We build warehouse trucks in small series and sell them through dealers.
Their customers, mostly smaller warehouses, ask for a driverless pallet stacker that staff can also drive on foot.

1. Carry 1,500 kg at a load centre of 600 mm and set it down on rack beams up to 3,000 mm high. Up to 4,000 mm, 1,100 kg is enough. The forks should reach 4,000 mm within a minute.
2. Handle 800 by 1,200 mm pallets to EN 13698-1, entered at the 800 mm end, with 100 mm of entry height. Some similar pallets have boards across the bottom of that end. On the floor, pallets stand 100 mm apart, side by side.
3. Pass doors 2,400 mm high. Under a mezzanine with the same headroom, raise the forks to 1,200 mm.
4. When travelling, be no more than 1,250 mm wide and 2,400 mm long, forks included. Weigh no more than 2,500 kg empty, for goods lifts.
5. Not tip forward on a 4 % slope with its permitted load raised, as ISO 22915-3 asks.
6. Drive at 1 m/s with full load, on dry indoor concrete with slopes up to 1 %.
7. Find its way with nothing laid in or on the floor, and work among people on foot to ISO 3691-4.
8. Work an eight-hour shift, recharging in idle spells with nobody attending.
9. Dealers' fitters must be able to change the battery in 30 minutes with hand tools and a small hoist. Wear parts should come from the trade.
10. We need 120 trucks a year. Our trade is welded steel trucks; we can't carry hardened mould tools at this volume, and we have one small assembly team.

---

**Where the load stands**

The pallets decide the layout. Legs that straddle an 800 mm pallet won't fit into 100 mm gaps, as a wheel that carries over a tonne is itself about that wide. Legs under the forks are stopped by the bottom boards. That leaves a counterbalanced truck, or a mast that reaches out past its own legs.

A counterbalanced truck keeps the load centre some 850 mm ahead of its front axle, even while driving. At the 2,500 kg limit its own centre of mass must lie 1,500 × 850 / 2,500 = 510 mm behind that axle just to balance on the level. With forks of 1,000 mm only 1,400 mm of truck remain, and the mast stands at the wrong end of them.

So the mast rolls 600 mm fore and aft between two outriggers. Drawn out, the fork faces stand 25 mm ahead of the outriggers and the load centre 710 mm ahead of the load wheels' axle. Drawn in, it is 110 mm ahead, which is how the truck travels. The pallet then rides above the outriggers, which are 183 mm high.

Balance with the mast out needs 1,500 × 710 / 2,200 = 484 mm between the truck's centre of mass and the load axle. I therefore put plain steel at the rear: a slab of about 335 kg under the battery, a 25 mm keel plate, slabs beside the drive and a solid bumper. They are cut from plate and welded in, so they need no tooling. Above 3,300 mm with the mast out I cut the payload to 1,300 kg.

Each front reach roller takes 14.7 kN × 1,162 / 487 / 2 = 17.5 kN from the payload, and about 20 kN with the mast's weight. The rollers are rated at 45 kN. The front pair runs on screwed-in strips of 450 HB steel, which can be replaced, and the rear pair presses up against the outriggers' channels. Two 40 mm cylinders push the mast. At their 50 bar relief they give 12.6 kN, against about 0.9 kN to move 2,200 kg up a 4 % slope, plus rolling drag.

**Four metres of lift under a 2.4 m door**

A two-stage mast would need 2,000 mm of travel in each stage plus 412 mm between its rollers, so its rails alone would exceed the door. I use three stages of 115 × 46 × 18 mm channel, nested at a pitch of 49 mm. The lowered mast is 2,125 mm high.

Without free lift, all stages would extend together. With the forks at 1,200 mm the inner stage would have risen by two thirds of that, to 2,920 mm, which is too high for the mezzanine. So a central 60 mm cylinder first lifts the carriage 1,500 mm by chain inside the inner stage. Two 40 mm cylinders then extend the mast for another 3,000 mm. Nothing but pressure sets this order: with the moving steel estimated in, the centre cylinder needs about 117 bar and the outer pair 148.

At 7 l/min the forks rise at 82 and then 93 mm/s, so 4,000 mm takes 1,500 / 82 + 2,500 / 93 = 45 s.

A carriage roller carries 14.7 kN × 742 / 390 / 2 = 14 kN from the payload and is rated at 48 kN. Each fork, 100 × 35 mm, sees 7,360 N × 600 mm / 20,400 mm³ = 216 MPa at its heel. It is bought forged and proof-loaded to ISO 2330, and rated for just that 750 kg at 600 mm. The forks stand 25 mm inside the pallet's outer blocks.

The fork frame tilts 3° down and 6° up, so that a load leans on the backrest while travelling. The payload puts 14.7 kN × 0.7 m = 10.3 kN m on the pivots. Two 45 mm cylinders working 260 mm below them give 13.2 kN m at 160 bar. They are bolted on rigidly to keep them short, so their rods take side load from the sliders. That is why the rods are 30 mm thick.

**One wheel that drives and steers**

Full load on a 1 % slope, with 2 % rolling resistance, needs 3,700 × 9.81 × 0.03 × 0.115 = 125 N m at the 230 mm wheel. A 1.5 kW motor on a 28:1 gearbox gives 146 N m and 1.1 m/s. Its brake holds without power: 16 N m × 28 = 448 N m at the wheel, against 42 N m on that slope.

The gearbox hangs from a slewing bearing. Turning the wheel on the spot at its 1,600 kg rating takes about 15.7 kN × 0.5 × 25 mm = 196 N m, with friction of 0.5 across a 100 mm tread. The steering motor gives 216 N m through a 90-tooth ring and an 18-tooth pinion. The deck is faced after welding, because a warped seat would bind the bearing and spoil the gear mesh.

**Seeing, stopping and being driven by hand**

The navigation lidar sits on a gantry, 2,029 mm high at its top, and needs no marks on the floor. The mast hides a sector ahead of it. Low scanners look out at the rear and from both outrigger tips, a contact edge runs along the base's sides and rear, and stop buttons sit on both gantry posts and the mast. Two contactors in series cut the drives.

For driving on foot there is a sprung tiller that steers by wire. Held upright, its head meets the gantry beyond 33° of swivel; lowered, it has its full 60°.

Signal cables run inside the gantry posts and outriggers. Three hoses and a cable follow the mast in a rolling loop on the left outrigger, then pass over pulleys beside the chains.

**Making and putting it together**

At 120 a year the structure is laser-cut plate and sawn channel, welded in jigs. Pins are turned and hardened. The rounded cowl, nose and control box lid are vacuum-formed ABS, which needs only a simple tool but asks for draft and an even wall. Wheels, bearings, rollers, chains, cylinders, forks and all electrics but a small valve board are bought.

The gearbox goes into the chassis from below. The complete mast rolls in from the front, then the forks are hung, and the gantry, battery and covers follow. For a battery change the mast is run out, since two screws enter through the front wall behind it. Four lid screws and two plugs free the rest, and the 60 kg battery lifts straight up past the gantry.

**The check**

- Payload and height: to be tested. The load chart covers 1,500 kg to 3,300 mm and 1,300 kg to the full 4,500 mm of lift. Weld fatigue and the tilt frame's slot corners, which I estimate at 250 MPa, are to be tested.
- Lift time: met, 45 s by pump flow, against 60 s.
- Pallets: met; only the forks enter them, 35 mm thick in 100 mm of height and 550 mm across in the 600 mm between the outer blocks. The outriggers stop 25 mm short of the pallets, so the gaps don't matter.
- Door and mezzanine: met, 2,125 mm with the forks at 1,200 mm, under 2,400 mm of headroom.
- Travelling size: met, 1,120 mm wide and 2,121 mm long with the mast in, or about 2,160 mm with the forks tilted fully up; 1,250 and 2,400 mm are allowed.
- Mass: met, about 2,200 kg of at most 2,500 kg.
- Tipping: to be tested. I estimate 5.0 % at 1,500 kg and 5.7 % at 1,300 kg, against 4 %.
- Speed: met with the forks trailing, 1.1 m/s where 1 m/s is asked, if the stopping distance allows it; missed forks first, where the tip scanners don't see the whole way and the truck is held to 0.3 m/s. It also only creeps while the pump works, because both share a 250 A supply.
- Navigation and ISO 3691-4: finding its way is to be tested; the standard is missed forks first, and not yet shown with them trailing, where the stopping distance must be measured against the rear scanner's field. The outriggers' own ends hide the middle of the way ahead, so the truck creeps there at 0.3 m/s. Even creeping, it can crush someone it doesn't see, so the tip scanners must move to where they see across the way; that place has to be worked out. A low load would hide still more, so the control bars laden forks-first runs unless the mast is in and the pallet lifted above the scanners' view. If tests of the new place show that view clear, 1 m/s holds there too.
- Shift: to be tested. The battery's 6.7 kWh covers a mean of 840 W over eight hours, and floor contacts add up to 50 A in idle spells.
- Battery change: the access is there; the 30 minutes are to be tested.
- Wear parts: met for wheels, rollers, bearings, bushes and chains; missed for reach tracks, tilt sliders, steering gears, pulleys and pins, which are our own. Gears, pulleys and pins must become catalogue parts, whose seats have to be worked out; would the buyer take tracks and sliders from our stock?
- Volume and tooling: met for tooling, with no hardened moulds. Whether one small team can assemble 120 a year is to be tested.

Some weak spots remain. The load sways by an estimated 65 mm at full height, and much of that is a steady lean. A pallet set down in mid-swing or too far forward could miss its beam and fall, so the control first lets the mast settle and draws it back by the lean; how long and how far are to be tested. The drive wheel carries up to about 1,560 kg of its 1,600 kg rating. Those 40 kg rest on estimated masses, so its load must be worked out from weighed parts before release; if it is over, wheel and gearbox need a higher rating. The gearbox can only be reached from beneath a raised truck, and the cut edges of several pieces must be dressed by hand before painting. Before anyone goes beneath, locking stands rated for the whole truck carry it by keel and outriggers, with the keel 450 mm above the floor. Gearbox and wheel are 343 mm high, which leaves 107 mm for a low trolley under them.

**Hidden people and wear parts of our own**

The model that follows has neither the tip scanners' new place nor the catalogue gears, pulleys and pins. Both hold up its release, as do the tests of the mast's settling and of the stopping distance with the forks trailing, the drive wheel's load, and the buyer's answer on tracks and sliders.

design.py (build123d, millimetres) builds the pieces and their assembly, and ends with product, the parts list, where each made piece names the folder of its shop programs. Its other words: bodies: what moves as one, the first standing still; joins: how the copies of a body hold; joints: a tree, each at 0 in the pose drawn; stops: copies that meet at the end of a range; loops: pins that close a linkage; couples: gears, screws, belts and cables; rolls: how it runs on the floor; springs: their two ends; cables: drawn only; order: each copy with the way it comes from, and how far; show: about six seconds of the product at work; along: threaded on before the wire is fixed; carries: the load of its use; yearly: how many are made in a year; spec: the ratings, loads, sizes and flows of such a product; drives: what moves each axis; tools: tool points with their payload; unit: two parts of one bought reducer or screw. Part 1 of 7:

FILE: design.py
"""Driverless reach stacker with tiller, three-stage mast and tilting forks.

x points to the truck's right, y towards the forks, z up; the origin lies on the floor under the steering axis.
Plates that follow the frame's layout keep its datum in their plane, and rise from their own z = 0.
"""

import math
from functools import cache

from build123d import *


UP, DOWN, RIGHT, LEFT, FRONT, REAR = (0, 0, 1), (0, 0, -1), (1, 0, 0), (-1, 0, 0), (0, 1, 0), (0, -1, 0)
SIDES = (1, -1)
FAR = 3000

# Standard parts
PITCH = {3: 0.5, 4: 0.7, 5: 0.8, 6: 1, 8: 1.25, 10: 1.5, 12: 1.75, 16: 2, 20: 2.5}
CLEAR = {3: 3.4, 4: 4.5, 5: 5.5, 6: 6.6, 8: 9, 10: 11, 12: 13.5, 16: 17.5, 20: 22}
SOCKET_HEAD = {3: (5.5, 2.5), 4: (7, 3), 5: (8.5, 4), 6: (10, 5), 8: (13, 6), 10: (16, 8), 12: (18, 10)}  # ISO 4762: head, key
BUTTON_HEAD = {3: (5.7, 2), 4: (7.6, 2.5), 5: (9.5, 3), 6: (10.5, 4), 8: (14, 5), 10: (17.5, 6)}  # ISO 7380: head, key
NUT, THIN_NUT_H = {3: (5.5, 2.4), 6: (10, 5.2), 12: (18, 10.8), 16: (24, 14.8), 20: (30, 18)}, 6  # ISO 4032: across flats, height
CIRCLIP = {16: (15.2, 1, 2.2, 3.7), 25: (23.9, 1.2, 3, 4.4)}  # DIN 471: groove, thickness, width, lug
PIN_D, SMALL_PIN_D, PIN_PLAY, PIN_PRESS, PIN_HEAD, PIN_TAIL, CENTRE_DEPTH = 25, 16, 0.05, 0.04, 4, 4.5, 3.5
SHIM, SHIM_T, WASHER_D, WASHER_T = {16: 22, 25: 35}, 2, 44, 4  # packs of DIN 988 rings take up the tolerance of welded grips; ISO 7089 washer
DOWEL_D, DOWEL_SLIP_D, DOWEL_SLOT_L, DOWEL_L, DOWEL_SEAT, LEAD_IN = 8, 8.1, 11, 20, 12, 1.5
RIVET_NUT_D, RIVET_NUT_HEAD = 9, 0.6  # M6 with a reduced head
PANEL_HOLE = 22.3  # IEC 60947-5-1 hole for 22 mm buttons
PLUG_D, PLUG_L, BOOT_D, BOOT_L = 15, 25, 18, 10  # an M12 socket with its plug, and a stud terminal under its boot; each drawn as a boss
PILOT_LAMP_D = 12  # barrel's thread
PILOT_LAMP_HEAD = 14  # bezel diameter
PILOT_LAMP_HEADH = 2  # bezel height
PILOT_LAMP_LENS = 8  # lens diameter
PILOT_LAMP_DOME = 1.5  # lens stands above the bezel by
PILOT_LAMP_BARREL = 24  # barrel length behind the bezel
PILOT_LAMP_AF = 15  # nut across flats
PILOT_LAMP_NUT = 2.5  # nut thickness
PILOT_LAMP_PANEL = 2  # panel thickness that the nut is drawn for
PILOT_LAMP_WIRE = 1.5  # lead diameter, over the insulation

# Chassis
BASE_Z, BASE_T, BASE_HALF, BASE_REAR, BASE_R = 50, 20, 479, -326, 264
FLOOR = BASE_Z + BASE_T
KEEL_T, KEEL_HALF, KEEL_REAR, WELL_D = 25, 455, -302, 304
BODY_HALF, BODY_APEX, BOW_ANGLE, BOW_R, CORNER_R = 330, -178, 6, 2000, 100
BOW_CENTRE = BODY_APEX + BOW_R / math.cos(math.radians(BOW_ANGLE))
SKIRT_T, DECK_Z, DECK_T = 10, 275, 25
DECK_TOP = DECK_Z + DECK_T
SKIRT_HOLES, SKIRT_SIDE_HOLE = [(-95, 262), (-105, 237), (-145, 232), (50, 250), (50, 230), (99, 232)], (-46, 226)
SIDE_X, SIDE_T, SIDE_REAR, BODY_FRONT, SIDE_TOP, SIDE_DROP = 316, 20, 72, 383, 800, 35
SIDE_OUT = SIDE_X + SIDE_T
LIFTING_HOLE = (168, 752)
BULKHEAD_Y, BULKHEAD_T, FRONT_WALL_T, BAY_TOP = 148, 25, 15, 792
BAY_REAR, BAY_FRONT = BULKHEAD_Y + BULKHEAD_T, BODY_FRONT - FRONT_WALL_T
TUNNEL_HALF, TUNNEL_TOP, BEAM_WAY_X, BEAM_WAY_Z = 110, 215, 292, 174  # ways under the counterweight for hoses and reach beams
DRIVE_WEIGHT_X, DRIVE_WEIGHT_Y, DRIVE_WEIGHT_T, BATTERY_WEIGHT_T, BATTERY_Z = 154, -92, 200, 190, 502
TAIL_WEIGHT_X, TAIL_WEIGHT_T, WEIGHT_TOP = (130, 275), 35, DECK_Z - 20
HARNESS_WAY, LEG_WAY, CABLE_WAY_D, HOSE_WINDOW = (104, 380), 122, 32, (-128, -48, 205)  # a way passes an M12 plug beside the leads already in it
DECK_CABLES, DECK_NOTCH = (255, 295, 116), [(-146, FAR), (-146, 88, 10), (-118, 88, 10), (-72, 126, 10), (-72, FAR)]
VENT_PITCH, VENT_L, VENT_Z = 82, 70, (764, 780)  # the battery's bay breathes through the front wall
CHARGE_Y, CHARGE_HALF, CHARGE_W, CHARGE_T, CHARGE_WAY = 320, 110, 70, 10, -91  # charging contacts under the base
CHARGE_SCREWS = [(s * 40, CHARGE_Y) for s in SIDES]
LUG_X, LUG_W, LUG_L = 225, 24, 40

# Outriggers and load wheels
MAST_CHANNEL, LEG_CHANNEL, ROOT_R = (115, 46, 18), (107, 42, 14), 6  # rolled sections, 79 between their flanges; tracks and rollers clear their root fillets
RAIL_W, RAIL_H, RAIL_T = MAST_CHANNEL
LEG_RAIL_W, LEG_RAIL_H, LEG_RAIL_T = LEG_CHANNEL
LEG_IN, LEG_OUT, LEG_SIDE_T, LEG_TOP_T, LEG_REAR, LEG_TIP = SIDE_OUT, 436, 35, 6, 92, 1345
LEG_WEB, LEG_Z, LEG_TOP_Z = LEG_IN + LEG_RAIL_H, FLOOR + LEG_RAIL_W / 2, FLOOR + LEG_RAIL_W
LEG_TOP, LEG_TOP_SLOT, LEG_TOP_HOLES = LEG_TOP_Z + LEG_TOP_T, (446, 462, 1205, 1300), [(350, 104), (418, 104)]
TRACK_W, TRACK_T, TRACK_Z, TRACK_REAR = LEG_RAIL_H - LEG_RAIL_T - ROOT_R, 8, FLOOR + LEG_RAIL_T, 165  # hard strip under the reach rollers
TRACK_SCREWS = [(s * (LEG_IN + TRACK_W / 2), y) for y in (TRACK_REAR + 15, LEG_TIP - 15) for s in SIDES]
WHEEL_BOX_Y, WHEEL_CHEEK_T, WHEEL_BOX_X, WHEEL_CHEEK_Z, WHEEL_BOX_HOLE = 1125, 10, 504, 42, (486, 99)
LOAD_WHEEL_D, LOAD_WHEEL_W, LOAD_HUB_L, WHEELBASE = 170, 110, 111.6, 1260  # 1100 kg a wheel on the move, 1660 with the mast out and swayed
LOAD_WHEEL_X = (LEG_WEB + WHEEL_BOX_X - WHEEL_CHEEK_T) / 2
AXLE_L, AXLE_HEAD_D = WHEEL_BOX_X - LEG_WEB + LEG_RAIL_T - 1, 30
TIP_Y, TIP_Z, TIP_T, TIP_BACK_T, TIP_X, TIP_KNEE, TIP_FRONT = 1140, 46, 3, 3, 560, 1183, 1303
TIP_SLOT, TIP_SCREWS, TIP_WAY, GROMMET_D = (82, 128), [(1205, 114), (1285, 114)], (1172, 152), 20
TIP_SCANNER, TIP_SCANNER_D, TIP_SCANNER_EARS = (532, 1245), 44, [(0, -31), (0, 31)]

# Bumper, contact edge and rear scanner
BUMPER_KNEE, BUMPER_NOSE, BUMPER_REAR, BUMPER_R, BUMPER_TOP, BUMPER_EDGE_R, RAMP_Y, SCAN_SLOT_TOP = -140, 190, -322, 45, 220, 6, -32, 150
BUMPER_HOLES = [(s * 290, -185) for s in SIDES]  # they hold the slab on the mill
BUMPER_BLOCK_X, BUMPER_BLOCK_Y, BUMPER_FACE_HOLE_Z = 110, -205, 170
EDGE_END, EDGE_RAIL_W, EDGE_RAIL_T, EDGE_W = 1120, 17, 3, 25
EDGE_BACK = 2  # the rubber stands 23 proud of its rail, and switches after 4
EDGE_SCREWS = [(s * x, y) for s in SIDES for x, y in ((200, BASE_REAR + 9), (BASE_HALF - 9, -50), (BASE_HALF - 9, 480), (BASE_HALF - 9, 1060))]
SCANNER_Y, SCANNER_W, SCANNER_SCREWS, SCANNER_WAY = -228, 60, [(-42, 130), (42, 130)], (85, 100)

# Shell, cowl and battery lid
SHELL_T, SHELL_Z, SHELL_TOP, SHELL_KNEE, SHELL_SHOULDER, SHELL_END, SHELL_FOOT = 2, 277, 622, (-62, 648), (12, 770), (70, 778), 24
COWL_T, COWL_Z, COWL_INSET, COWL_DRAFT, COWL_LEDGE, COWL_TOP, COWL_FRONT = 3, 612, 2.5, 3, 660, 795, 146
NOSE_SEAM = 0.8  # between the nose's rim and the cowl
COWL_SLOPE, COWL_R, COWL_BEVEL_X, COWL_EDGE_R = ((-110, 600), (2, COWL_TOP)), 45, 290, 8
COWL_HOLE = (-252, 727)
COWL_SCREWS, COWL_LUG_T, SLEEVE_D, SLEEVE_FLANGE = [(-272, 105), (272, 105)], 6, 9, 1.2
NOSE_HALF, NOSE_TOP, NOSE_T, NOSE_BEVEL, NOSE_EDGE_R, NOSE_WINDOW_D = 100, 842, 3, 14, 8, 96
NOSE_PULL, NOSE_DRAFT, NOSE_RIM, NOSE_LIP, NOSE_TRIM_DEPTH = 20, 3, -92, (100, -38), 22  # it leaves its forming tool leaning to the rear, and its flanks have draft
NOSE_DIMPLE, DIMPLE_D, DIMPLE_DEPTH = (-138, 792), 46, 13
NOSE_SCREW_X, NOSE_BLOCK_H, NOSE_BLOCK_T, NOSE_PILOT_D = 84, 25, 20, 4.6
NOSE_GROOVE, NOSE_GROOVE_DEPTH, BROW_SEAM, FLANK_SEAM = 1.5, 0.8, (-144, 101.7), [(-124, 778), (-28, 713)]
NOSE_RECESS_Y, NOSE_RECESS_D, NOSE_RECESS_DEPTH = -112, 50, 1.5
CONSOLE_X, CONSOLE_FOOT, CONSOLE_FRONT, CONSOLE_T, CONSOLE_R, DISCONNECT, KEY_SWITCH = (114, 248), 724, 136, 1.5, 18, (200, 56), (190, 110)
SWITCH_WINDOWS = {DISCONNECT: 52, KEY_SWITCH: 33}  # the cowl lifts off over both switches
SWITCH_SHELF_X, SWITCH_SHELF_REAR, SWITCH_SHELF_T, SWITCH_SHELF_TOP = (148, 232), 28, 6, COWL_TOP - COWL_T - 2
LAMP, LAMP_WINDOW_D = (162, 48), 16
LID_T, LID_HALF = 2, SIDE_X - 1
LID_SCREWS = [(s * 230, y) for s in SIDES for y in (BULKHEAD_Y + BULKHEAD_T / 2, BODY_FRONT - FRONT_WALL_T / 2)]
HANDLE_FEET = [(-120, 290), (120, 290)]
BATTERY, BATTERY_EYE_X, BATTERY_PLUG = (620, 184, 240), 200, (252, 302, 215, 300, 30)
BATTERY_Y, BATTERY_TOP, BATTERY_SCREWS = BAY_FRONT - BATTERY[1] / 2, BATTERY_Z + BATTERY[2], [(s * 150, 600) for s in SIDES]

# Drive and steering
DRIVE_WHEEL_D, DRIVE_WHEEL_W, HELICAL_RATIO, BEVEL_RATIO, LAYSHAFT_X = 230, 100, 3.5, 8, 70
AXLE_Z = DRIVE_WHEEL_D / 2
SLEW_BORE, SLEW_SPLIT, SLEW_D, SLEW_H, SLEW_STEP = 160, 221, 280, 32, 3
FACING_DEPTH, FACING_R, FACING_X, FACING_CORNER_R = 2, SLEW_D / 2 + 2, 211, 11  # bearing and bridge stand on bare metal, faced flat to 0.05 after welding
SLEW_Z = DECK_TOP - FACING_DEPTH
MODULE, RING_TEETH, PINION_TEETH, RING_W, RING_BORE, BACKLASH = 3, 90, 18, 25, 150, 0.15  # the backlash comes off each wheel's teeth
RING_Z = SLEW_Z + SLEW_STEP + SLEW_H
PINION_X = MODULE * (RING_TEETH + PINION_TEETH) / 2
MOTOR_Z, MOTOR_D, MOTOR_H, MOTOR_FLANGE_T, SHAFT_D, KEY_W, KEY_L = RING_Z + RING_W, 160, 230, 12, 20, 6, 20
KEYWAY_TO = SHAFT_D / 2 + 2.8  # DIN 6885
BRAKE_Z, BRAKE_D, BRAKE_H = MOTOR_Z + MOTOR_H, 128, 57.4
GEARBOX_Z, WHEEL_WEB, COUPLING_Z, BRAKE_KEY_Z = SLEW_Z + SLEW_STEP, (18, 32), SLEW_Z + 16, BRAKE_Z + 19
BRIDGE_T, BRIDGE_TOP, BRIDGE_HALF, BRIDGE_FOOT, GEARMOTOR_W = 8, SLEW_Z + 78, 92, 134, 90
TOOTH_SENSOR = (-38, -54)
RING_SCREW_SEAT, COUNTERBORE_D = 14, 18
STEER, STEER_STOP_R, STEER_STOP_ANGLE = 90, 141, 12

# Power panel and power pack
POWER_PANEL_X, POWER_PANEL_Z, POWER_PANEL_T = (76, 306), (392, 706), 6
POWER_PANEL_SCREWS = [(x, z) for x in (POWER_PANEL_X[0] + 24, POWER_PANEL_X[1] - 12) for z in (POWER_PANEL_Z[0] + 12, POWER_PANEL_Z[1] - 12)]
POWER_UNITS = {  # x, z, width, height, depth
    "Traction controller": (138, 606, 116, 150, 52),
    "Pump controller": (251, 606, 96, 150, 52),
    "Steering controller": (148, 468, 96, 100, 40),
    "Main contactor": (226, 470, 50, 90, 55),
    "Main fuse": (280, 470, 50, 110, 40),
}
JUNCTION_BOX, UNIT_EAR = (-51, 700, 230, 84, 30), 14  # on the bulkhead, above the brake
DECK_CONTACTOR = (-22, 266, 50, 90, 55)  # on the deck, lying across the truck: -y, x, width, length, height
HORN, HORN_D, HORN_H, HORN_EAR = (266, -50), 72, 36, (0, -48)
PACK_X, PACK_Y, TANK_H = -229, 60, 225
PACK_SCREWS = [(PACK_X + s * 72, DECK_TOP + TANK_H + z) for s in SIDES for z in (16, 50)]
REACH_VALVE, REACH_VALVE_HALF, REACH_ENCODER, VALVE_H, EAR_T, PORT_PITCH = (5, 109), (45, 32), (82, 130), 45, 6, 24  # on the bulkhead, in the tunnel; G1/4 ports

# Tiller
SHELF_Z, SHELF_T, SHELF_HALF = 765, 15, 52
HOUSING_Z, HOUSING_H, HOUSING_D, HOUSING_NECK = SHELF_Z + SHELF_T, 58, 96, 8
BEARING_BORE, BEARING_D, BEARING_W = 25, 47, 12  # 6005
SWIVEL, SWIVEL_PIN_R, SWIVEL_PIN_D, SWIVEL_PIN_L, SLOT_W, SLOT_DEPTH = 60, 34, 12, 40, 12.4, 11  # the pin runs in a slot of the housing; the wheel steers 1.5 times as far
SLOT_SWEEP = SWIVEL - math.degrees((SLOT_W - SWIVEL_PIN_D) / 2 / SWIVEL_PIN_R)
BOSS_D, BOSS_BORE, BOSS_Z, BOSS_TOP, BOSS_FOOT, COWL_WINDOW_D = 90, 12, HOUSING_Z + HOUSING_H + 1, 868, 727, HOUSING_D + 4
TILLER_Y, TILLER_Z, TILLER_LEAN, TILLER_SWING = -12, 905, 5, 85
ARM_W, ARM_D, ARM_T, ARM_TAIL, ARM_L = 50, 35, 3, 26, 152
ARM_NOTCH = [(19, -ARM_TAIL - 7), (19, 27, 6), (8.5, 27, 3), (8.5, 62, 8)]  # half of the arch and slot in the arm's rear wall, which clear the gas spring
SPIGOT_L, SPIGOT_PLAY, SPIGOT_LEAD_IN, TILLER_LEAD = 40, 0.8, 2, (13, -7)  # the head slips into the raw tube, and its screws draw it to the front wall
TILLER_CHEEK_T, TILLER_CHEEK_R, TILLER_STOP_D, HEAD_LEAN, HEAD_SCREWS = 8, 31, 12, 12, (123, 142)
TILLER_CHEEK_X = ARM_W / 2 + 0.5
TILLER_PIN_GRIP = 2 * (TILLER_CHEEK_X + TILLER_CHEEK_T)
STRUT_L, STRUT_STROKE, STRUT_FOOT, STRUT_TOP = 122, 35, (TILLER_Y - 14, TILLER_Z - 15), (5, 104)  # the gas spring's pins, on the boss and in the arm
STRUT_ROD_D, STRUT_TUBE_D, STRUT_TUBE_L, STRUT_ROD_L, STRUT_NECK, STRUT_EYE_D, STRUT_PIN_D = 6, 15, 65, 72, 11, 12, 6
CLEVIS_W, CLEVIS_GAP, CLEVIS_TOP, CLEVIS_FLOOR, STRUT_SPACER_L = 16, 7, 7, -8, 18  # heights from its pin
LEVER_Z, LEVER_T, LEVER_R, LEVER_HUB_D, SPRING_PIN_D, CENTRING_Y, CENTRING_Z = BOSS_FOOT + 1, 10, 45, 45, 6, 138, 747  # a spring on this lever centres the swivel
CENTRING_WIRE, CENTRING_D, CENTRING_COILS, CENTRING_FREE, CENTRING_L = 2, 16, 24, 72, CENTRING_Y - LEVER_R - SPRING_PIN_D

# Gantry and control box
POST_W, POST_D, POST_T, POST_Y = 30, 60, 3, 104
POST_REAR = POST_Y - POST_D / 2
LOWER_POST_X, LOWER_POST_Z, UPPER_POST_X, UPPER_POST_Z, ROOF_Z = SIDE_OUT + POST_W / 2, 265, 290, 1187, 1891
POST_SCREWS, SHOULDER_Z, SHOULDER_ANGLE, SHOULDER_WAY, GANTRY_T = (301, 596), 1345, 31, 1215, 3
STOP_Z, STOP_PLATE_T, STOP_PLATE_H, STOP_WINDOW_D = 1272, 2, 84, 45
STOP_SCREWS = [(u, v) for u in (-21, 21) for v in (-34, 34)]
ROOF_HALF, ROOF_FLAT, ROOF_EAVE, ROOF_H, ROOF_REAR, ROOF_FRONT = 333, 133, 53, 100, 38, 174
ROOF_TAB, TAB_T, ROOF_END_HOLE = 20, 4, (52, 17)
ROOF_SCREWS = [(s * x, z) for s in SIDES for x, z in ((316, GANTRY_T + ROOF_TAB / 2), (112, ROOF_H - GANTRY_T - ROOF_TAB / 2))]
LIDAR_Y, LIDAR_D, LIDAR_SCREWS = 106, 58, [(u, v) for u in (-32, 32) for v in (-32, 32)]
SPOT_FACE, SPOT_DIP, SPOT_D, SPOT_L, SPOT_SCREWS = (-64, 1895), 33, 80, 58, [(0, 56), (0, 80)]
BOX_W, BOX_H, BOX_R, BOX_Z, BOX_T, BOX_REAR = 610, 245, 30, 1506, 2, -50
GUSSET_Y, BOX_Y, BOX_SEAM = POST_REAR - GANTRY_T, POST_REAR - RIVET_NUT_HEAD, 0.5
BOX_BACK = BOX_Y - GANTRY_T
BOX_SCREWS, BOX_WAY, LOW_BOX_WAY = [(s * UPPER_POST_X, z) for s in SIDES for z in (-80, 141)], 79, -50  # from the box's middle
BOX_WAYS = [(UPPER_POST_X, BOX_WAY), (-UPPER_POST_X, BOX_WAY), (UPPER_POST_X, LOW_BOX_WAY)]  # one for each trunk, and one for the roof's leads
BOX_LID_T, BOX_LID_D, BOX_PANEL_D, BOX_LID_DRAFT, LID_TAB_REACH, BOX_LID_SCREWS = 2.5, 22, 34, 3, 16, [(-61, -42), (-61, 42)]
LIGHT_BAR_Y, PORT_PANEL_Y, PORT_SCREWS, BOX_KEY = -16, 24, [(0, -40), (0, 40)], (104, 30)
BOX_UNITS = {  # x, z from the box's middle, width, height, depth
    "Navigation computer": (-185, 38, 170, 140, 55),
    "Safety controller": (-42, 45, 90, 120, 75),
    "Network switch": (42, 45, 46, 120, 70),
    "DC converter": (-185, -78, 110, 70, 35),
    "Key relay": (10, -78, 44, 70, 30),
}
SOCKETS = {  # from a unit's middle; one on the edge of its body points sideways, and a capital marks a stud terminal
    "Traction controller": {"sensor": (-32, 46), "U": (-10, 46), "V": (12, 46), "W": (34, 46), "Minus": (42, 19), "Plus": (42, -46), "Steering": (-33, -46), "Charge": (-58, 2), "bus": (-58, -46), "pump bus": (12, -6), "steering bus": (-10, -46)},
    "Pump controller": {"Motor 1": (-36, 61), "Motor 2": (-15, 61), "Battery": (37, 61), "Minus": (11, 19), "Plus": (-5, -31), "bus": (-26, -6), "horn": (37, -11)},
    "Steering controller": {"Minus": (-38, 22), "bus": (-20, 22), "motor": (-20, -14), "Plus": (32, -8), "Control minus": (8, -25)},
    "Main contactor": {"In": (-14, -20), "Traction": (-14, 20), "Pump": (14, 20), "Steering": (14, -2), "coil and mirror": (16, -31)},
    "Safety contactor": {"In": (0, 20), "Out": (0, -20), "coil and mirror": (-25, 0)},
    "Main fuse": {"In": (-5, 28), "Out": (12, -20), "Steering in": (12, 8), "Steering out": (-12, -10), "Charge": (-15, -41), "Control": (15, -41)},
    "Junction box": {**{name: (21 * k, -28) for name, k in zip(("mast", "left tip", "reach", "right tip", "scanner", "edge", "contactor", "outputs", "inputs", "tooth", "bus"), range(-5, 6))},
                     "battery": (-115, 16), "encoder": (26, 16), "tiller": (51, 16), "brake": (76, 16), "lamp": (101, 16), "key": (115, 16), "valves": (-115, -14)},
    "Navigation computer": {"supply": (-40, -40), "net": (40, 10), "bus": (60, -40)},
    "Safety controller": {"left stop": (-33, 33), "right stop": (11, 33), "net": (33, 33), "supply": (-33, -33), "outputs": (-11, -33), "inputs": (-11, -11), "contactor": (-11, 11), "bus": (-33, 11),
                          **{f"valve {k}": place for k, place in enumerate(((33, 11), (33, -11), (33, -33), (11, 11)))}, "board": (11, -33)},
    "Network switch": {"safety": (-11, 33), "computer": (-11, 0), "lidar": (11, 33), "service": (11, 15), "supply": (-11, -38), "radio": (11, -38)},
    "DC converter": {"Plus": (42, -10), "Minus": (20, -10), "Relay minus": (42, 10), "computer": (-40, 10), "safety": (-20, 10), "switch": (0, 10), "board": (20, 10)},
    "Key relay": {"In": (11, -10), "Out": (-11, -10), "Minus": (-11, 10), "key": (11, 10)},
}
BOARD_AT, BOARD_W, BOARD_H, BOARD_T, STANDOFF = (185, 10), 120, 90, 1.6, 10
BOARD_HOLES = [(u, v) for u in (-55, 55) for v in (-40, 40)]
BOARD_OUTLETS, BOARD_INLET, BOARD_BUS = [(13 * k, 35) for k in range(-3, 4)], (-50, -26), (16, -36)  # four valves, spot and two light bars; 24 V; CAN
RADIO_AT, RADIO_EARS, RADIO_WAY, AERIAL_PITCH, AERIAL_TOP = (25, 45), [(-118, 0), (118, 0)], (95, -40), 21, 1767

# Reach carriage
REACH_IN, REACH_OUT = -350, 250  # out, the forks' faces stand 25 ahead of the outriggers
ROLLER_D, REACH_ROLLER_D, STAGE_GAP, STUB_D, STUB_L, STUB_COLLAR, ROLLER_BORE, ROLLER_W = 78.3, 70.1, 3, 25, 17, 5, 35, 23  # mast rollers are graded to leave 0.7 in their channel
REACH_Z, REACH_ROLLERS = TRACK_Z + TRACK_T + REACH_ROLLER_D / 2 + 0.1, (558, 1045)  # 20 kN on a front roller, 1100 MPa on its hard track
REACH_BEAM_T, REACH_FLOOR_Z, REACH_FLOOR_T, REACH_REAR, REACH_FRONT, REACH_TOP = 35, 46, 25, 762, 975, 170
REACH_BEAM_X, MAST_Z = LEG_IN - STAGE_GAP - REACH_BEAM_T, REACH_FLOOR_Z + REACH_FLOOR_T
BEAM_RELIEF, BEAM_RAMP = 5, 15  # the beams' tails run in over the base plate
REACH_RAM_X, REACH_RAM_Z, REACH_RAM_D, REACH_BORE, REACH_ROD_D, REACH_BASE_Y, PIPE_D = 200, 109, 50, 40, 25, -130, 8
REACH_FLANGE, REACH_FLANGE_T, REACH_SCREWS, ROD_PLATE_Y, ROD_PLATE_T = 70, 30, [(u, v) for u in (-25, 25) for v in (-25, 25)], 955, 20
REACH_RAMS = [(s * REACH_RAM_X, REACH_RAM_Z) for s in SIDES]

# Hose loop that rolls on the left outrigger, its bend half as far as the mast reaches
LOOP_X, LOOP_FIXED_Y, LOOP_MOVING_Y, LOOP_REAR, LOOP_R, LOOP_PAD_T, LOOP_PITCH = -396, 560, 650, 330, 55, 8, 20
COUPLING_HALF, COUPLING_L, COUPLING_H, COUPLING_SCREWS = 40, 40, 24, [(s * LOOP_PITCH, 0) for s in SIDES]
LOOP_LOW = LEG_TOP + LOOP_PAD_T + COUPLING_H / 2
LOOP_HIGH, LOOP_WAY = LOOP_LOW + 2 * LOOP_R, (104, 162, LOOP_LOW - 12, LOOP_LOW + 60)
LOOP_ARM_Z = LOOP_HIGH - COUPLING_H / 2 - LOOP_PAD_T
GUARD_X, GUARD_TOP, GUARD_Y, GUARD_T = -LEG_OUT - 8, 360, (140, 680), 3  # it ends behind the tilted fork frame
GUARD_SCREWS = [(GUARD_X - 17, y) for y in (GUARD_Y[0] + 40, GUARD_Y[1] - 40)]

# Mast
MAST_X, MAST_REAR, MAST_TOP, STAGE_Z, STAGE_TOP, STAGE_ROLLERS = 298, 860, 2125, 147, 2120, (183, 595)  # 16.5 kN on a roller, 930 MPa on its flange
MAST_Y, MAST_FRONT, STAGE_STEP = MAST_REAR + RAIL_W / 2, MAST_REAR + RAIL_W, RAIL_H + STAGE_GAP
MIDDLE_X, INNER_X = MAST_X - STAGE_STEP, MAST_X - 2 * STAGE_STEP
OPENING = INNER_X - RAIL_H
FOOT_PLATE_T, FOOT_PLATE_Y, FOOT_PLATE_TOP, BACK_PLATE_Y, BACK_PLATE_T, SEAT_Z, SEAT_X, TIE_T = 20, 832, 458, 775, 20, 345, 214, 25
SEAT_CORNER, BACK_PLATE_HOLES, BEAM_HOLE, CAP_HOLE = (SEAT_X, 824), [(s * x, z) for s in SIDES for x, z in ((25, 318), (146, 243), (160, 312), (204, 286))], (885, 141), (228, 1981)
RAIL_HOLE_Z, RAIL_RINGS, RAIL_RING_D, RAIL_RING_DEPTH = 2084, (472, 775), 36, 2
RAIL_PANEL_Z, RAIL_PANEL_W, RAIL_PANEL_DEPTH, RAIL_PANEL_R = 440, RAIL_W - 2 * RAIL_T, 2, 10  # the outer rails' webs are set back between their flanges; milled
STRAP_Z, STRAP_H, STRAP_T, GUIDE_X, GUIDE_H, GUIDE_EYE = 640, 88, 8, 68, 260, (22, 12)
TOP_TIE_Z, TOP_TIE_Y, TOP_TIE_FRONT, CAP_Z, CAP_H, CAP_CORNER_R = 1847, 748, 796, 1833, 268, 14
BARREL_FLOAT = 4  # the main barrels follow the middle mast's lean of 2.9, so that the rollers alone guide it
MAIN_STROKE, MAIN_RAM, MAIN_RAM_D, MAIN_BORE, MAIN_ROD_D, MIDDLE_TIE_Z, MIDDLE_TIE_T = 1500, (250, 816), 50, 40, 32, 2045, 35
MAIN_FOOT_Z, CRANKED_TIES, RIB_H, RIB_T, RAM_BASE, PISTON_L, ANCHOR_H = SEAT_Z + TIE_T, (155, 670), 43, 12, 22, 40, 44
CHAIN_X, PULLEY_Y, PULLEY_Z, CHAIN_R, CHAIN_D, PULLEY_D, PULLEY_W, BUSH_D = 160, 806, 1984, 38, 12, 88, 26, 28
HOSE_R, HOSE_D, LIFT_PIPE_D, PULLEY_CHEEK_T, MAST_SHEAVE_W = 44, 14, 12, 10, 60  # the lift line is DN8 thermoplastic mast hose and 12 x 1.5 pipe
TILT_HOSE_PITCH, TILT_HOSE_R, TILT_HOSE_D, HEAD_SHEAVE_W = 10.5, 41, 8, 34
MAST_SHEAVE_D, HEAD_SHEAVE_D, SHEAVE_BORE, GROOVE_PLAY = 100, 92, PIN_D + 0.2, 0.5
HEAD_GROOVES = [(k * TILT_HOSE_PITCH, TILT_HOSE_D) for k in (-1, 0, 1)]  # place and diameter of the cable and both tilt hoses
MAST_GROOVES = [(-19, HOSE_D), *((x + 5.5, d) for x, d in HEAD_GROOVES)]  # and the free lift's hose beside them
HOSE_X, SHEAVE_KEEPER = CHAIN_X - PULLEY_W / 2 - 1 - MAST_SHEAVE_W / 2, (44, 40, 8)
CLAMP_T, CLAMP_H, CLAMP_END, CLAMP_SQUEEZE, CLAMP_SCREWS, CLAMP_BAR_Z = 10, 15, 6, 0.4, (-38, 20), (335, 365)  # screws from the middle one of the three thin lines
CLAMP_X, FRONT_CLAMP_X, CLAMP_Z = HOSE_X + MAST_GROOVES[2][0], -sum(CLAMP_SCREWS) / 2, CLAMP_BAR_Z[1] - CLAMP_H / 2
STRAP_CLAMP_Y, STRAP_CLAMP_Z = REACH_REAR + STRAP_T + CLAMP_T, 714
PULLEY_CHEEK_X = CHAIN_X + PULLEY_W / 2 + 1
SHORT_PIN_GRIP = PULLEY_W + 2 + 2 * PULLEY_CHEEK_T
LONG_PIN_GRIP = SHORT_PIN_GRIP + MAST_SHEAVE_W + 1
PULLEY_CHEEKS = [s * (PULLEY_CHEEK_X + PULLEY_CHEEK_T / 2 - back) for s, grip in zip(SIDES, (LONG_PIN_GRIP, SHORT_PIN_GRIP)) for back in (0, grip - PULLEY_CHEEK_T)]
INNER_TIES, INNER_TIE_H, INNER_TIE_T, TONGUE_HALF, FOOT_RIB_X = (135, 700, 1975), 90, 20, 44, 30
TIE_BEVEL, FOOT_LUG_X, FOOT_LUG_Y, SOLE_T = 8, CHAIN_X + 16, PULLEY_Y + CHAIN_R - 14, 20  # foot, lowest tie and sole make one channel, welded through to both rails
FREE_FOOT_Z, COLLAR_Z, COLLAR_T = INNER_TIES[0] + INNER_TIE_H + TIE_T, INNER_TIES[1] + INNER_TIE_H, 15
FRONT_CLAMP_Y = MAST_REAR + INNER_TIE_T + CLAMP_T
FREE_STROKE, FREE_Y, FREE_RAM_D, FREE_BORE, FREE_RAM_TOP, FREE_CHAIN_X = 750, 940, 70, 60, 1103, 50
HEAD_Z, HEAD_H, HEAD_HALF, HEAD_D, HEAD_PIN_Z, HEAD_PLATE_T, HEAD_TOP, HEAD_HOSE_Z = 1110, 95, 36, 56, 1155, 6, 1371, 1310
HEAD_PIN_GRIP, HOSE_KEEPERS, HEAD_CHEEK_Y = 2 * (FREE_CHAIN_X + WASHER_T) + PULLEY_W + 1, (-37, 60), (-48, 72)
MAST_STOP, MAST_STOP_EARS = (925, 940), [(0, -32), (0, 32)]
MAST_BLOCK, MAST_BLOCK_HALF, MAST_BLOCK_SCREWS, FEED_Z, ENCODER_WAY = (0, 165), (100, 24), [(-72, -12), (72, -12)], 268, 104
STOP_BLOCK, OVERRUN = (40, 20, 15), 6  # end stops keep carriage and inner mast in their rails when a chain goes slack
STOP_BLOCK_Z = STAGE_TOP - STOP_BLOCK[2]
STAGE_LUG_Z = STOP_BLOCK_Z - OVERRUN - MAIN_STROKE - TIE_T
FENDER_D, FENDER_R, FENDER_Y, FENDER_FOOT = 10, 25, (REACH_REAR + 3, 950), 648
LIFT_ENCODER_EARS = [(-74, REACH_FLOOR_Z + REACH_FLOOR_T / 2), (74, REACH_FLOOR_Z + REACH_FLOOR_T / 2)]

# Fork carriage and tilt frame
BRACKET_T, CARRIAGE_ROLLERS, CROSS_Y, CROSS_T, CROSS_LOW, CROSS_HIGH = 20, (170, 560), 995, 20, (100, 240), (285, 350)
BRACKET_X = OPENING - STAGE_GAP - BRACKET_T
CHAIN_LUG_Z, CHAIN_LUG_T = 200, 20
TILT_PIVOT, TILT_DOWN, TILT_UP, TILT_RAM_X, TILT_PIN, TILT_BORE = (1020, 410), 3, 6, 98, (1058, 150), 45
TILT_SCREWS, TILT_EYE_W, UPRIGHT_T = [(u, v) for u in (-20, 20) for v in (-25, 25)], 20, 16  # the screws, class 10.9, have low heads that clear the uprights when the forks tilt down
TILT_ROD_D, TILT_FLATS_L, TILT_GLAND_D = 30, 26, 37.5  # a thick rod, guided right through the cross plate, takes the sliders' side load
UPRIGHT_LAP, UPRIGHT_TAPER = 68, 25  # each upright runs on down behind the lower fork bar and is welded to its back
SLIDER_W, SLIDER_H, SLIDER_T, SLIDER_TRAVEL = 24, 26, UPRIGHT_T - 0.5, (-6, 2)
PIVOT_GAP = SHIM_T + 0.25  # each bracket lies between two lugs of the fork frame
TILT_PIN_GRIP, PIVOT_GRIP = TILT_EYE_W + 1 + 2 * UPRIGHT_T, BRACKET_T + 2 * (PIVOT_GAP + UPRIGHT_T)
BAR_Y, BAR_T, BAR_HALF, LOWER_BAR_HALF, BAR_Z, UPPER_BAR_H, LOWER_BAR_H = 1050, 35, 366, 290, 28, 140, 90
FRAME_HALF, FRAME_KNEE = 328, (185, 225)  # the frame narrows to pass between the reach beams
BAR_SPAN, LIP_T, LIP_H, LIP_ANGLE, NOTCH_W, NOTCH_D = 407, 16, 13, 20, 16, 10  # ISO 2328 class 2
BAR_TOP, BAR_FRONT = BAR_Z + BAR_SPAN, BAR_Y + BAR_T
WINDOW_Z = (BAR_Z + LOWER_BAR_H, BAR_TOP - UPPER_BAR_H)
FORK_X, FORK_W, FORK_T, FORK_L, FORK_Z, HOOK_T, LATCH_Y = 225, 100, 35, 1000, 5, 25, 1076.8  # 25 a side inside the blocks of an EN 13698-1 pallet
FORK_TIP_W, FORK_TIP_L, FORK_LEAD_Z, HOOK_PLAY, NOTCH_PITCH = 64, 50, 200, 1.5, 45
NOTCHES, FORK_STOPS = sorted(s * (FORK_X - k * NOTCH_PITCH) for s in SIDES for k in range(3)), [(s * (FORK_X + FORK_W / 2 + 12), BAR_TOP - 45) for s in SIDES]
FORK_FACE = BAR_FRONT + FORK_T
HOOP_T, HOOP_Y, HOOP_W, HOOP_Z, HOOP_TOP, HOOP_R, HOOP_SCREWS, HOOP_ROD = 6, 1060, 55, 292, 805, 60, [(1072, 315), (1072, 365)], (1087, 540, 12)
HOOP_STEP_Z = 470  # below it the hoop's legs reach back to the fork bar's rear face
SWITCH_HOUSING_Z, PALLET_SWITCH_Z, PALLET_SWITCH_SCREWS, CAMERA_EARS = 482, 600, [(0, -18), (0, 18)], [(-54, 0), (54, 0)]
SWITCH_HOUSING_X, LATCH_ROOM_Z = 250, 520  # the housings' sides stop short of the lifted latches
HEEL_SWITCHES = [(s * 45, 65) for s in SIDES]  # they see a pallet's middle block and its deck
HUB_H, HUB_SCREWS, HUB_PITCH, HUB_ROW, HUB_PLUG = 22, [(-56, 0), (56, 0)], 20, 8, 14
PAYLOAD, LOAD_CENTRE = 1500, 600


# ---------------------------------------------------------------- sketching and placing


def facing(way, x=0, y=0, z=0):
    """The plane through a point whose normal is one of the six ways; upright planes keep z as their y."""
    return Plane((x, y, z), {RIGHT: FRONT, LEFT: REAR, FRONT: LEFT}.get(way, RIGHT), way)


def at(x, y, z, way=UP):
    return facing(way, x, y, z).location


def outward(x, y, z):
    """A right and a left place, each with its z pointing away from the truck's middle."""
    return [at(x, y, z, RIGHT), at(-x, y, z, LEFT)]


def flanks(x, t, y=0, z=0):
    """A right and a left place for an upright plate that lies between x and x + t."""
    return [at(x, y, z, RIGHT), at(-x - t, y, z, RIGHT)]


def flipped(z, t, x=0, y=0):
    """A right and a left place for a level plate: the left one lies upside down."""
    return [Pos(x, y, z), Pos(-x, y, z + t) * Rot(0, 180, 0)]


def circle_of(d, count, start=0):
    return [polar(d / 2, start + 360 * k / count) for k in range(count)]


def polar(r, degrees):
    return r * math.cos(math.radians(degrees)), r * math.sin(math.radians(degrees))


def slope(degrees):
    return math.tan(math.radians(degrees))


def mirrored(*half):
    """Corners of the right half, followed by their images on the left."""
    return [*half, *((-c[0], *c[1:]) for c in reversed(half) if c[0])]


def left_hand(path):
    """The image of a run of corners, with the metal still to its left."""
    return [(-c[0], *c[1:]) for c in reversed(path)]


def outline(*corners):
    """A face from its corners (u, v), or (u, v, radius) where they are rounded."""
    if sum(a[0] * b[1] - b[0] * a[1] for a, b in zip(corners, (*corners[1:], corners[0]))) < 0:
        corners = corners[::-1]
    points, runs = [Vector(c[0], c[1]) for c in corners], []
    for k, (corner, point) in enumerate(zip(corners, points)):
        if len(corner) < 3 or corner[2] <= 0:
            runs.append([point])
            continue
        back, on = (points[k - 1] - point).normalized(), (points[(k + 1) % len(points)] - point).normalized()
        half = math.acos(back.dot(on)) / 2
        reach = corner[2] / math.tan(half)
        runs.append([point + back * reach, point + (back + on).normalized() * (corner[2] / math.sin(half) - corner[2]), point + on * reach])
    edges = []
    for run, following in zip(runs, (*runs[1:], runs[0])):
        if len(run) == 3:
            edges.append(Edge.make_three_point_arc(*run))
        if (following[0] - run[-1]).length > 1e-6:
            edges.append(Edge.make_line(run[-1], following[0]))
    return Face(Wire(edges))


def shifted(path, t):
    """An open run of corners moved t to its left, with radii to suit."""
    ways = [(Vector(b[0], b[1]) - Vector(a[0], a[1])).normalized() for a, b in zip(path, path[1:])]
    moved = []
    for corner, a, b in zip(path, (ways[0], *ways), (*ways, ways[-1])):
        mitre = (a + b) * (t / (1 + a.dot(b)))
        radius = [corner[2] - math.copysign(1, a.cross(b).Z) * t] if len(corner) > 2 else []
        moved.append((corner[0] - mitre.Y, corner[1] + mitre.X, *radius))
    return moved


def band(path, t):
    """The section of bent sheet: the metal lies to the left of the run of corners."""
    return outline(*path, *shifted(path, t)[::-1])


def rectangle(u0, u1, v0, v1, r=0):
    return outline((u0, v0, r), (u1, v0, r), (u1, v1, r), (u0, v1, r))


def block(x0, x1, y0, y1, z0, z1, mode=Mode.ADD):
    with Locations((x0, y0, z0)):
        Box(x1 - x0, y1 - y0, z1 - z0, align=Align.MIN, mode=mode)


def rod(d, z0, z1, points=((0, 0),), plane=Plane.XY, mode=Mode.ADD):
    with Locations(*[plane.location * Pos(u, v, z0) for u, v in points]):
        Cylinder(d / 2, z1 - z0, align=(Align.CENTER, Align.CENTER, Align.MIN), mode=mode)


def holes(d, points=((0, 0),), plane=Plane.XY, z0=-FAR, z1=FAR):
    rod(d, z0, z1, points, plane, Mode.SUBTRACT)


def blind_hole(d, depth, place):
    """A hole into the face at the place, which ends in the drill's point."""
    with Locations(place * Pos(0, 0, -depth)):
        Cylinder(d / 2, depth, align=(Align.CENTER, Align.CENTER, Align.MIN), mode=Mode.SUBTRACT)
        Cone(0, d / 2, 0.3 * d, align=(Align.CENTER, Align.CENTER, Align.MAX), mode=Mode.SUBTRACT)


def hole_and_slot(dowels, height):
    """Seats for two dowels; the slot points at the hole, so that their distance needn't be exact."""
    (x0, y0), (x1, y1) = dowels
    holes(DOWEL_SLIP_D, dowels[:1])
    slot = rectangle(-DOWEL_SLOT_L / 2, DOWEL_SLOT_L / 2, -DOWEL_SLIP_D / 2, DOWEL_SLIP_D / 2, DOWEL_SLIP_D / 2)
    extrude(Pos(x1, y1) * Rot(0, 0, math.degrees(math.atan2(y1 - y0, x1 - x0))) * slot, height, mode=Mode.SUBTRACT)


def tapped(d, points, plane, depth):
    """Blind threads into the face that the plane lies on; the core is drilled three pitches deeper."""
    holes(d, points, plane, -depth, 0)
    holes(round(d - PITCH[d], 1), points, plane, -depth - 3 * PITCH[d], 0)


def turned(*profile, mode=Mode.ADD):
    """Revolves corners (radius, z) about z."""
    revolve(Plane.XZ * outline(*profile), Axis.Z, mode=mode)


def crests(part):
    """The outer edges where two faces turn by more than 55 degrees."""
    faces, found = part.faces(), ShapeList()
    for edge in part.edges():
        point = edge.position_at(0.5)
        a, b = (face.normal_at(point) for face in faces if edge in face.edges())
        if a.get_angle(b) > 55 and not part.is_inside(point + (a - b).normalized() * 0.3):
            found.append(edge)
    return found


def hexagon(across_flats):
    return outline(*circle_of(across_flats / math.cos(math.radians(30)), 6))


def gear_outline(teeth):
    """Involute teeth at 20 degrees, the first on +x."""
    pitch_r = MODULE * teeth / 2
    base_r, root_r, tip_r = pitch_r * math.cos(math.radians(20)), pitch_r - 1.25 * MODULE, pitch_r + MODULE
    involute = lambda r: math.degrees(math.tan(math.acos(base_r / r)) - math.acos(base_r / r))
    half = lambda r: math.degrees((math.pi * MODULE / 2 - BACKLASH) / 2 / pitch_r) + involute(pitch_r) - involute(max(r, base_r))
    foot_r, edges = max(base_r, root_r), []
    for k in range(teeth):
        middle, step = 360 * k / teeth, 360 / teeth
        spot = lambda r, side, turn=0: polar(r, middle + turn + side * half(r))
        for side in SIDES:
            edges.append(Edge.make_three_point_arc(spot(foot_r, side), spot((foot_r + tip_r) / 2, side), spot(tip_r, side)))
            if foot_r > root_r:
                edges.append(Edge.make_line(spot(root_r, side), spot(foot_r, side)))
        edges.append(Edge.make_line(spot(tip_r, -1), spot(tip_r, 1)))
        edges.append(Edge.make_line(spot(root_r, 1), spot(root_r, -1, step)))
    return Face(Wire(edges))


def body_line(inset, front):
    """The plan of the power unit's rear, from its left end to its right."""
    half, apex = BODY_HALF - inset, BODY_APEX + inset / math.cos(math.radians(BOW_ANGLE))
    corner = (apex + half * slope(BOW_ANGLE), CORNER_R - inset)
    return [(-half, front), (-half, *corner), (0, apex, BOW_R - inset), (half, *corner), (half, front)]


def on_bow(side, inset, z):
    """A place on the flat between bow and corner, with its y pointing into the body."""
    return Pos(side * LUG_X, BODY_APEX + LUG_X * slope(BOW_ANGLE), z) * Rot(0, 0, side * BOW_ANGLE) * Pos(0, inset, 0)


def bumper_line():
    return [(-LEG_OUT, RAMP_Y), (-LEG_OUT, BUMPER_KNEE, BUMPER_R), (-BUMPER_NOSE, BUMPER_REAR, BUMPER_R), (BUMPER_NOSE, BUMPER_REAR, BUMPER_R), (LEG_OUT, BUMPER_KNEE, BUMPER_R), (LEG_OUT, RAMP_Y)]


def base_line(front):
    return [(-BASE_HALF, front), (-BASE_HALF, BASE_REAR, BASE_R), (BASE_HALF, BASE_REAR, BASE_R), (BASE_HALF, front)]


def tip_line():
    return [(WHEEL_BOX_X + TIP_BACK_T, TIP_Y), (TIP_X, TIP_KNEE, 2 * TIP_T), (TIP_X, TIP_FRONT, 2 * TIP_T), (WHEEL_BOX_X + TIP_BACK_T, TIP_FRONT)]


def roof_line():
    return [(ROOF_HALF, 0), (ROOF_HALF, ROOF_EAVE, 2 * GANTRY_T), (ROOF_FLAT, ROOF_H, 2 * GANTRY_T), (-ROOF_FLAT, ROOF_H, 2 * GANTRY_T), (-ROOF_HALF, ROOF_EAVE, 2 * GANTRY_T), (-ROOF_HALF, 0)]


def spot_of(place):
    return place.position.X, place.position.Y


def ears(unit):
    """Where the two screws of a panel unit lie; a long, low one hangs from its upper corners."""
    x, z, width, height, _ = unit
    return [(x - s * (width / 2 - 35), z + height / 2 - 7) if width > 2 * height else (x, z - s * (height / 2 - 7)) for s in SIDES]


# Runs of corners that sheet is bent along; the metal lies to their left
SKIRT_LINE, SHELL_LINE, ROOF_LINE = body_line(0, SIDE_REAR), body_line(0, SHELL_END[0] + 10), roof_line()
TIP_WALL_LINE = [(tip_line()[0][0] + 2, TIP_Y + 1.7), *tip_line()[1:]]
CONSOLE_LINE = [(COWL_SLOPE[1][0] - (COWL_SLOPE[1][0] - COWL_SLOPE[0][0]) * (COWL_TOP - CONSOLE_FOOT) / (COWL_TOP - COWL_SLOPE[0][1]), CONSOLE_FOOT), (*COWL_SLOPE[1], COWL_R), (CONSOLE_FRONT, COWL_TOP)]
LID_LINE = mirrored((LID_HALF, SIDE_TOP - SIDE_DROP), (LID_HALF, BAY_TOP + LID_T, 2 * LID_T))
BRIDGE_LINE = mirrored((BRIDGE_FOOT, BRIDGE_T), (BRIDGE_HALF, BRIDGE_T, BRIDGE_T + 2), (BRIDGE_HALF, BRIDGE_TOP - SLEW_Z, 2 * BRIDGE_T + 2))
STIFFENER_LINE = [(0, 56), (-18, 56, 2 * BOX_T), (-18, 0, 2 * BOX_T), (0, 0)]
BOX_LINE = mirrored((0.25, -BOX_H / 2), (BOX_W / 2, -BOX_H / 2, BOX_R), (BOX_W / 2, BOX_H / 2, BOX_R))

STRAP_LINE = mirrored((-MAST_X - STRAP_T, MAST_REAR + 30), (-MAST_X - STRAP_T, REACH_REAR, 20))
CAP_LINE = [(215, TOP_TIE_Y - STRAP_T), (MAST_X + STRAP_T, TOP_TIE_Y - STRAP_T, 24), (MAST_X + STRAP_T, MAST_REAR + 12)]
HOOP_LINE = mirrored((BAR_HALF + HOOP_T, HOOP_Z), (BAR_HALF + HOOP_T, HOOP_TOP, HOOP_R))
SWITCH_LINE = mirrored((-FORK_W / 2, HOOP_Y + HOOP_W - BAR_Y), (-FORK_W / 2, 0, 2 * GANTRY_T))
GUARD_LINE = [(LOOP_X + COUPLING_HALF, GUARD_TOP), (GUARD_X, GUARD_TOP, 2 * GUARD_T), (GUARD_X, FLOOR + GUARD_T, GUARD_T), (GUARD_X - 30, FLOOR + GUARD_T)]

# Places that several pieces share
COWL_BEND_Y = COWL_SLOPE[1][0] + COWL_R * math.tan(math.atan2(COWL_TOP - COWL_SLOPE[0][1], COWL_SLOPE[1][0] - COWL_SLOPE[0][0]) / 2)
NOSE_FRAME = Pos(0, COWL_BEND_Y, COWL_TOP - COWL_R) * Rot(NOSE_PULL, 0, 0) * Pos(0, 0, COWL_R)  # the nose's origin lies on the cowl's bend, its z along the pull
NOSE_SEATS = [NOSE_FRAME * Rot(0, 0, turn) * Pos(NOSE_SCREW_X, 0) for turn in (0, 180)]
IN_NOSE = NOSE_FRAME.inverse()
NOSE_FLANKS = [Pos(s * NOSE_HALF, 0) * Rot(0, -s * NOSE_DRAFT, 0) * IN_NOSE for s in SIDES]  # each takes the truck's middle plane to a flank
NOSE_WINDOW = (IN_NOSE * Pos(0, 0, NOSE_TOP)).position
SCANNER_GLAND = Pos(0, BOW_CENTRE) * Rot(0, 0, math.degrees(math.asin(SCANNER_WAY[0] / BOW_R))) * at(0, -BOW_R, SCANNER_WAY[1], REAR)
SHELL_LUGS = [on_bow(s, SHELL_T, DECK_TOP) for s in SIDES]
SHELL_SCREWS = [spot_of(place * Pos(0, LUG_L - 12)) for place in SHELL_LUGS]
SLEW_SCREWS, DRIVE_SCREWS, WHEEL_SCREWS, BRAKE_SCREWS = circle_of(252, 12), circle_of(186, 4, 45), circle_of(90, 5, 90), circle_of(112, 3, 90)
RING_SCREWS, RING_PIN_HOLES, SLEW_DOWELS = circle_of(186, 4), circle_of(186, 2, 247.5), circle_of(252, 2, 45)
RING_DOWEL = RING_PIN_HOLES[:1]
STEER_STOPS = [polar(STEER_STOP_R, 90 - s * (90 - STEER_STOP_ANGLE)) for s in SIDES]
BRIDGE_SCREWS = [(u, v) for u in (-28, 28) for v in (12 - BRIDGE_FOOT, BRIDGE_FOOT - 12)]
BRIDGE_DOWELS = [(0, v) for _, v in BRIDGE_SCREWS[:2]]
FACING_LINE = [(FACING_X, -FACING_R, FACING_CORNER_R), (FACING_X, FACING_R, FACING_CORNER_R), (-FACING_R, FACING_R, FACING_R), (-FACING_R, -FACING_R, FACING_R)]
DECK_SEAT = Pos(0, 0, DECK_TOP) * Rot(0, 0, -90)
DECK_CONTACTOR_SCREWS = [spot_of(DECK_SEAT * Pos(*ear)) for ear in ears(DECK_CONTACTOR)]
DECK_DOWELS = SLEW_DOWELS + [(PINION_X + u, v) for u, v in BRIDGE_DOWELS]
GEARMOTOR_SCREWS = [(u, v) for u in (-35, 35) for v in (-35, 35)]
HOUSING_SCREWS = circle_of(78, 4, 45)
TILLER_ENCODER_EARS, VALVE_SCREWS = [(-40, 0), (40, 0)], [(-36, 0), (36, 0)]
REACH_ENCODER_EARS = [(0, -46), (0, 46)]
ARM_PLACE = Pos(0, TILLER_Y, TILLER_Z) * Rot(TILLER_LEAN, 0, 0)
STOP_OFFSET = (ARM_D + TILLER_STOP_D) / 2
TILLER_STOP = (ARM_PLACE * Pos(0, STOP_OFFSET, STOP_OFFSET * slope(TILLER_SWING / 2))).position  # one pin stops the arm up and down
STRUT_ENDS = Vector(0, *STRUT_FOOT), (ARM_PLACE * Pos(0, *STRUT_TOP)).position
STRUT_WAY = (STRUT_ENDS[1] - STRUT_ENDS[0]).normalized()


# ---------------------------------------------------------------- chassis


@cache
def make_base_plate():
    with BuildPart() as base:
        extrude(outline(*mirrored((BASE_HALF, BASE_REAR, BASE_R), (BASE_HALF, WHEEL_BOX_Y), (LEG_WEB, WHEEL_BOX_Y), (LEG_WEB, LEG_TIP), (LEG_IN, LEG_TIP), (LEG_IN, BODY_FRONT))), BASE_T)
        holes(WELL_D)
        holes(5, EDGE_SCREWS)
        holes(6, CHARGE_SCREWS + GUARD_SCREWS)
        holes(26, [(CHARGE_WAY, CHARGE_Y)])
        holes(CLEAR[6], TRACK_SCREWS)
    return base.part


@cache
def make_keel_plate():  # counterweight under the base
    with BuildPart() as keel:
        extrude(outline(*mirrored((KEEL_HALF, KEEL_REAR, 240), (KEEL_HALF, BODY_FRONT - 15, 20))), KEEL_T)
        holes(WELL_D + 20)
        holes(26, TRACK_SCREWS[:2])
        extrude(rectangle(-CHARGE_HALF - 12, CHARGE_HALF + 12, CHARGE_Y - CHARGE_W / 2 - 12, FAR, 12), KEEL_T, mode=Mode.SUBTRACT)
    return keel.part


def side_plate(hose_way):
    with BuildPart() as side:
        extrude(outline((SIDE_REAR, FLOOR), (BAY_REAR, FLOOR), (BAY_REAR, BEAM_WAY_Z, 10), (BODY_FRONT, BEAM_WAY_Z), (BODY_FRONT, SIDE_TOP - SIDE_DROP, 10), (220, SIDE_TOP, 500), (SIDE_REAR, SIDE_TOP)), SIDE_T)
        holes(30, [LIFTING_HOLE])
        holes(CABLE_WAY_D, [HARNESS_WAY, (LEG_WAY, LEG_Z)])
        holes(12, [(POST_Y, z) for z in POST_SCREWS])
        if hose_way:
            extrude(rectangle(*LOOP_WAY, 12), SIDE_T, mode=Mode.SUBTRACT)
    return side.part


@cache
def make_right_side_plate():
    return side_plate(False)


@cache
def make_left_side_plate():
    return side_plate(True)


def ram_ways(play, t):
    """Keyholes for the reach cylinders and the transfer pipes under them."""
    holes(REACH_RAM_D + play, REACH_RAMS)
    for x, z in REACH_RAMS:
        block(x - PIPE_D, x + PIPE_D, 0, z, 0, t, Mode.SUBTRACT)


@cache
def make_bulkhead():
    with BuildPart() as wall:
        extrude(outline(*mirrored((SIDE_X, FLOOR), (SIDE_X, 725), (255, 725, 15), (255, BAY_TOP))), BULKHEAD_T)
        extrude(rectangle(*HOSE_WINDOW[:2], 0, HOSE_WINDOW[2], 15), BULKHEAD_T, mode=Mode.SUBTRACT)
        ram_ways(2, BULKHEAD_T)
        holes(8, POWER_PANEL_SCREWS + PACK_SCREWS)
        holes(6, [(REACH_VALVE[0] + u, REACH_VALVE[1] + v) for u, v in VALVE_SCREWS])
        holes(6, [(REACH_ENCODER[0] + u, REACH_ENCODER[1] + v) for u, v in REACH_ENCODER_EARS])
        holes(5, ears(JUNCTION_BOX))
        tapped(6, [(x, -BULKHEAD_T / 2) for x, y in LID_SCREWS if y < BAY_REAR], Plane((0, BAY_TOP, 0), RIGHT, FRONT), 12)
    return wall.part


@cache
def make_front_wall():
    with BuildPart() as wall:
        extrude(outline(*mirrored((TUNNEL_HALF, TUNNEL_TOP, 15), (TUNNEL_HALF, FLOOR), (BEAM_WAY_X, FLOOR), (BEAM_WAY_X, BEAM_WAY_Z, 8), (SIDE_X, BEAM_WAY_Z), (SIDE_X, SIDE_TOP - SIDE_DROP - 5), (SIDE_X - 25, BAY_TOP))), FRONT_WALL_T)
        for k in range(-2, 3):
            extrude(rectangle(k * VENT_PITCH - VENT_L / 2, k * VENT_PITCH + VENT_L / 2, *VENT_Z, 8), FRONT_WALL_T, mode=Mode.SUBTRACT)
        ram_ways(0.5, FRONT_WALL_T)
        holes(CLEAR[10], BATTERY_SCREWS)
        holes(10, [(x + u, z + v) for x, z in REACH_RAMS for u, v in REACH_SCREWS])
        tapped(6, [(x, -FRONT_WALL_T / 2) for x, y in LID_SCREWS if y > BAY_FRONT], Plane((0, BAY_TOP, 0), RIGHT, FRONT), 12)
    return wall.part


@cache
def make_skirt():
    with BuildPart() as skirt:
        extrude(band(SKIRT_LINE, SKIRT_T), DECK_Z - FLOOR)
        holes(GROMMET_D, plane=Plane(Pos(0, 0, -FLOOR) * SCANNER_GLAND), z0=-2 * SKIRT_T, z1=SKIRT_T)
        holes(6, [(x, z - FLOOR) for x, z in SCANNER_SCREWS], Plane.XZ, z0=0)
        holes(5, [(SKIRT_SIDE_HOLE[0], SKIRT_SIDE_HOLE[1] - FLOOR)], Plane.YZ)
        for x, z in SKIRT_HOLES:  # spare holes, square to the bow
            turn = Pos(0, BOW_CENTRE) * Rot(0, 0, math.degrees(math.asin(x / BOW_R)))
            holes(5, [(0, z - FLOOR)], Plane(turn * Plane.XZ.location), BOW_R - 2 * SKIRT_T, BOW_R + SKIRT_T)
    return skirt.part


def weight(face, t):
    """A counterweight that stands on the base, with ways for the reach cylinders."""
    extrude(face, t)
    way = REACH_RAM_D / 2 + 6
    for x, z in REACH_RAMS:
        extrude(rectangle(x - way, x + way, 0, z + way, way), t, mode=Mode.SUBTRACT)


@cache
def make_drive_weight():
    with BuildPart() as slab:
        weight(rectangle(DRIVE_WEIGHT_X, SIDE_X - 12, FLOOR, WEIGHT_TOP, 10), DRIVE_WEIGHT_T)
    return slab.part


@cache
def make_tail_weight():  # behind the drive weight, in the skirt's corner
    with BuildPart() as slab:
        weight(rectangle(*TAIL_WEIGHT_X, FLOOR, WEIGHT_TOP, 10), TAIL_WEIGHT_T)
    return slab.part
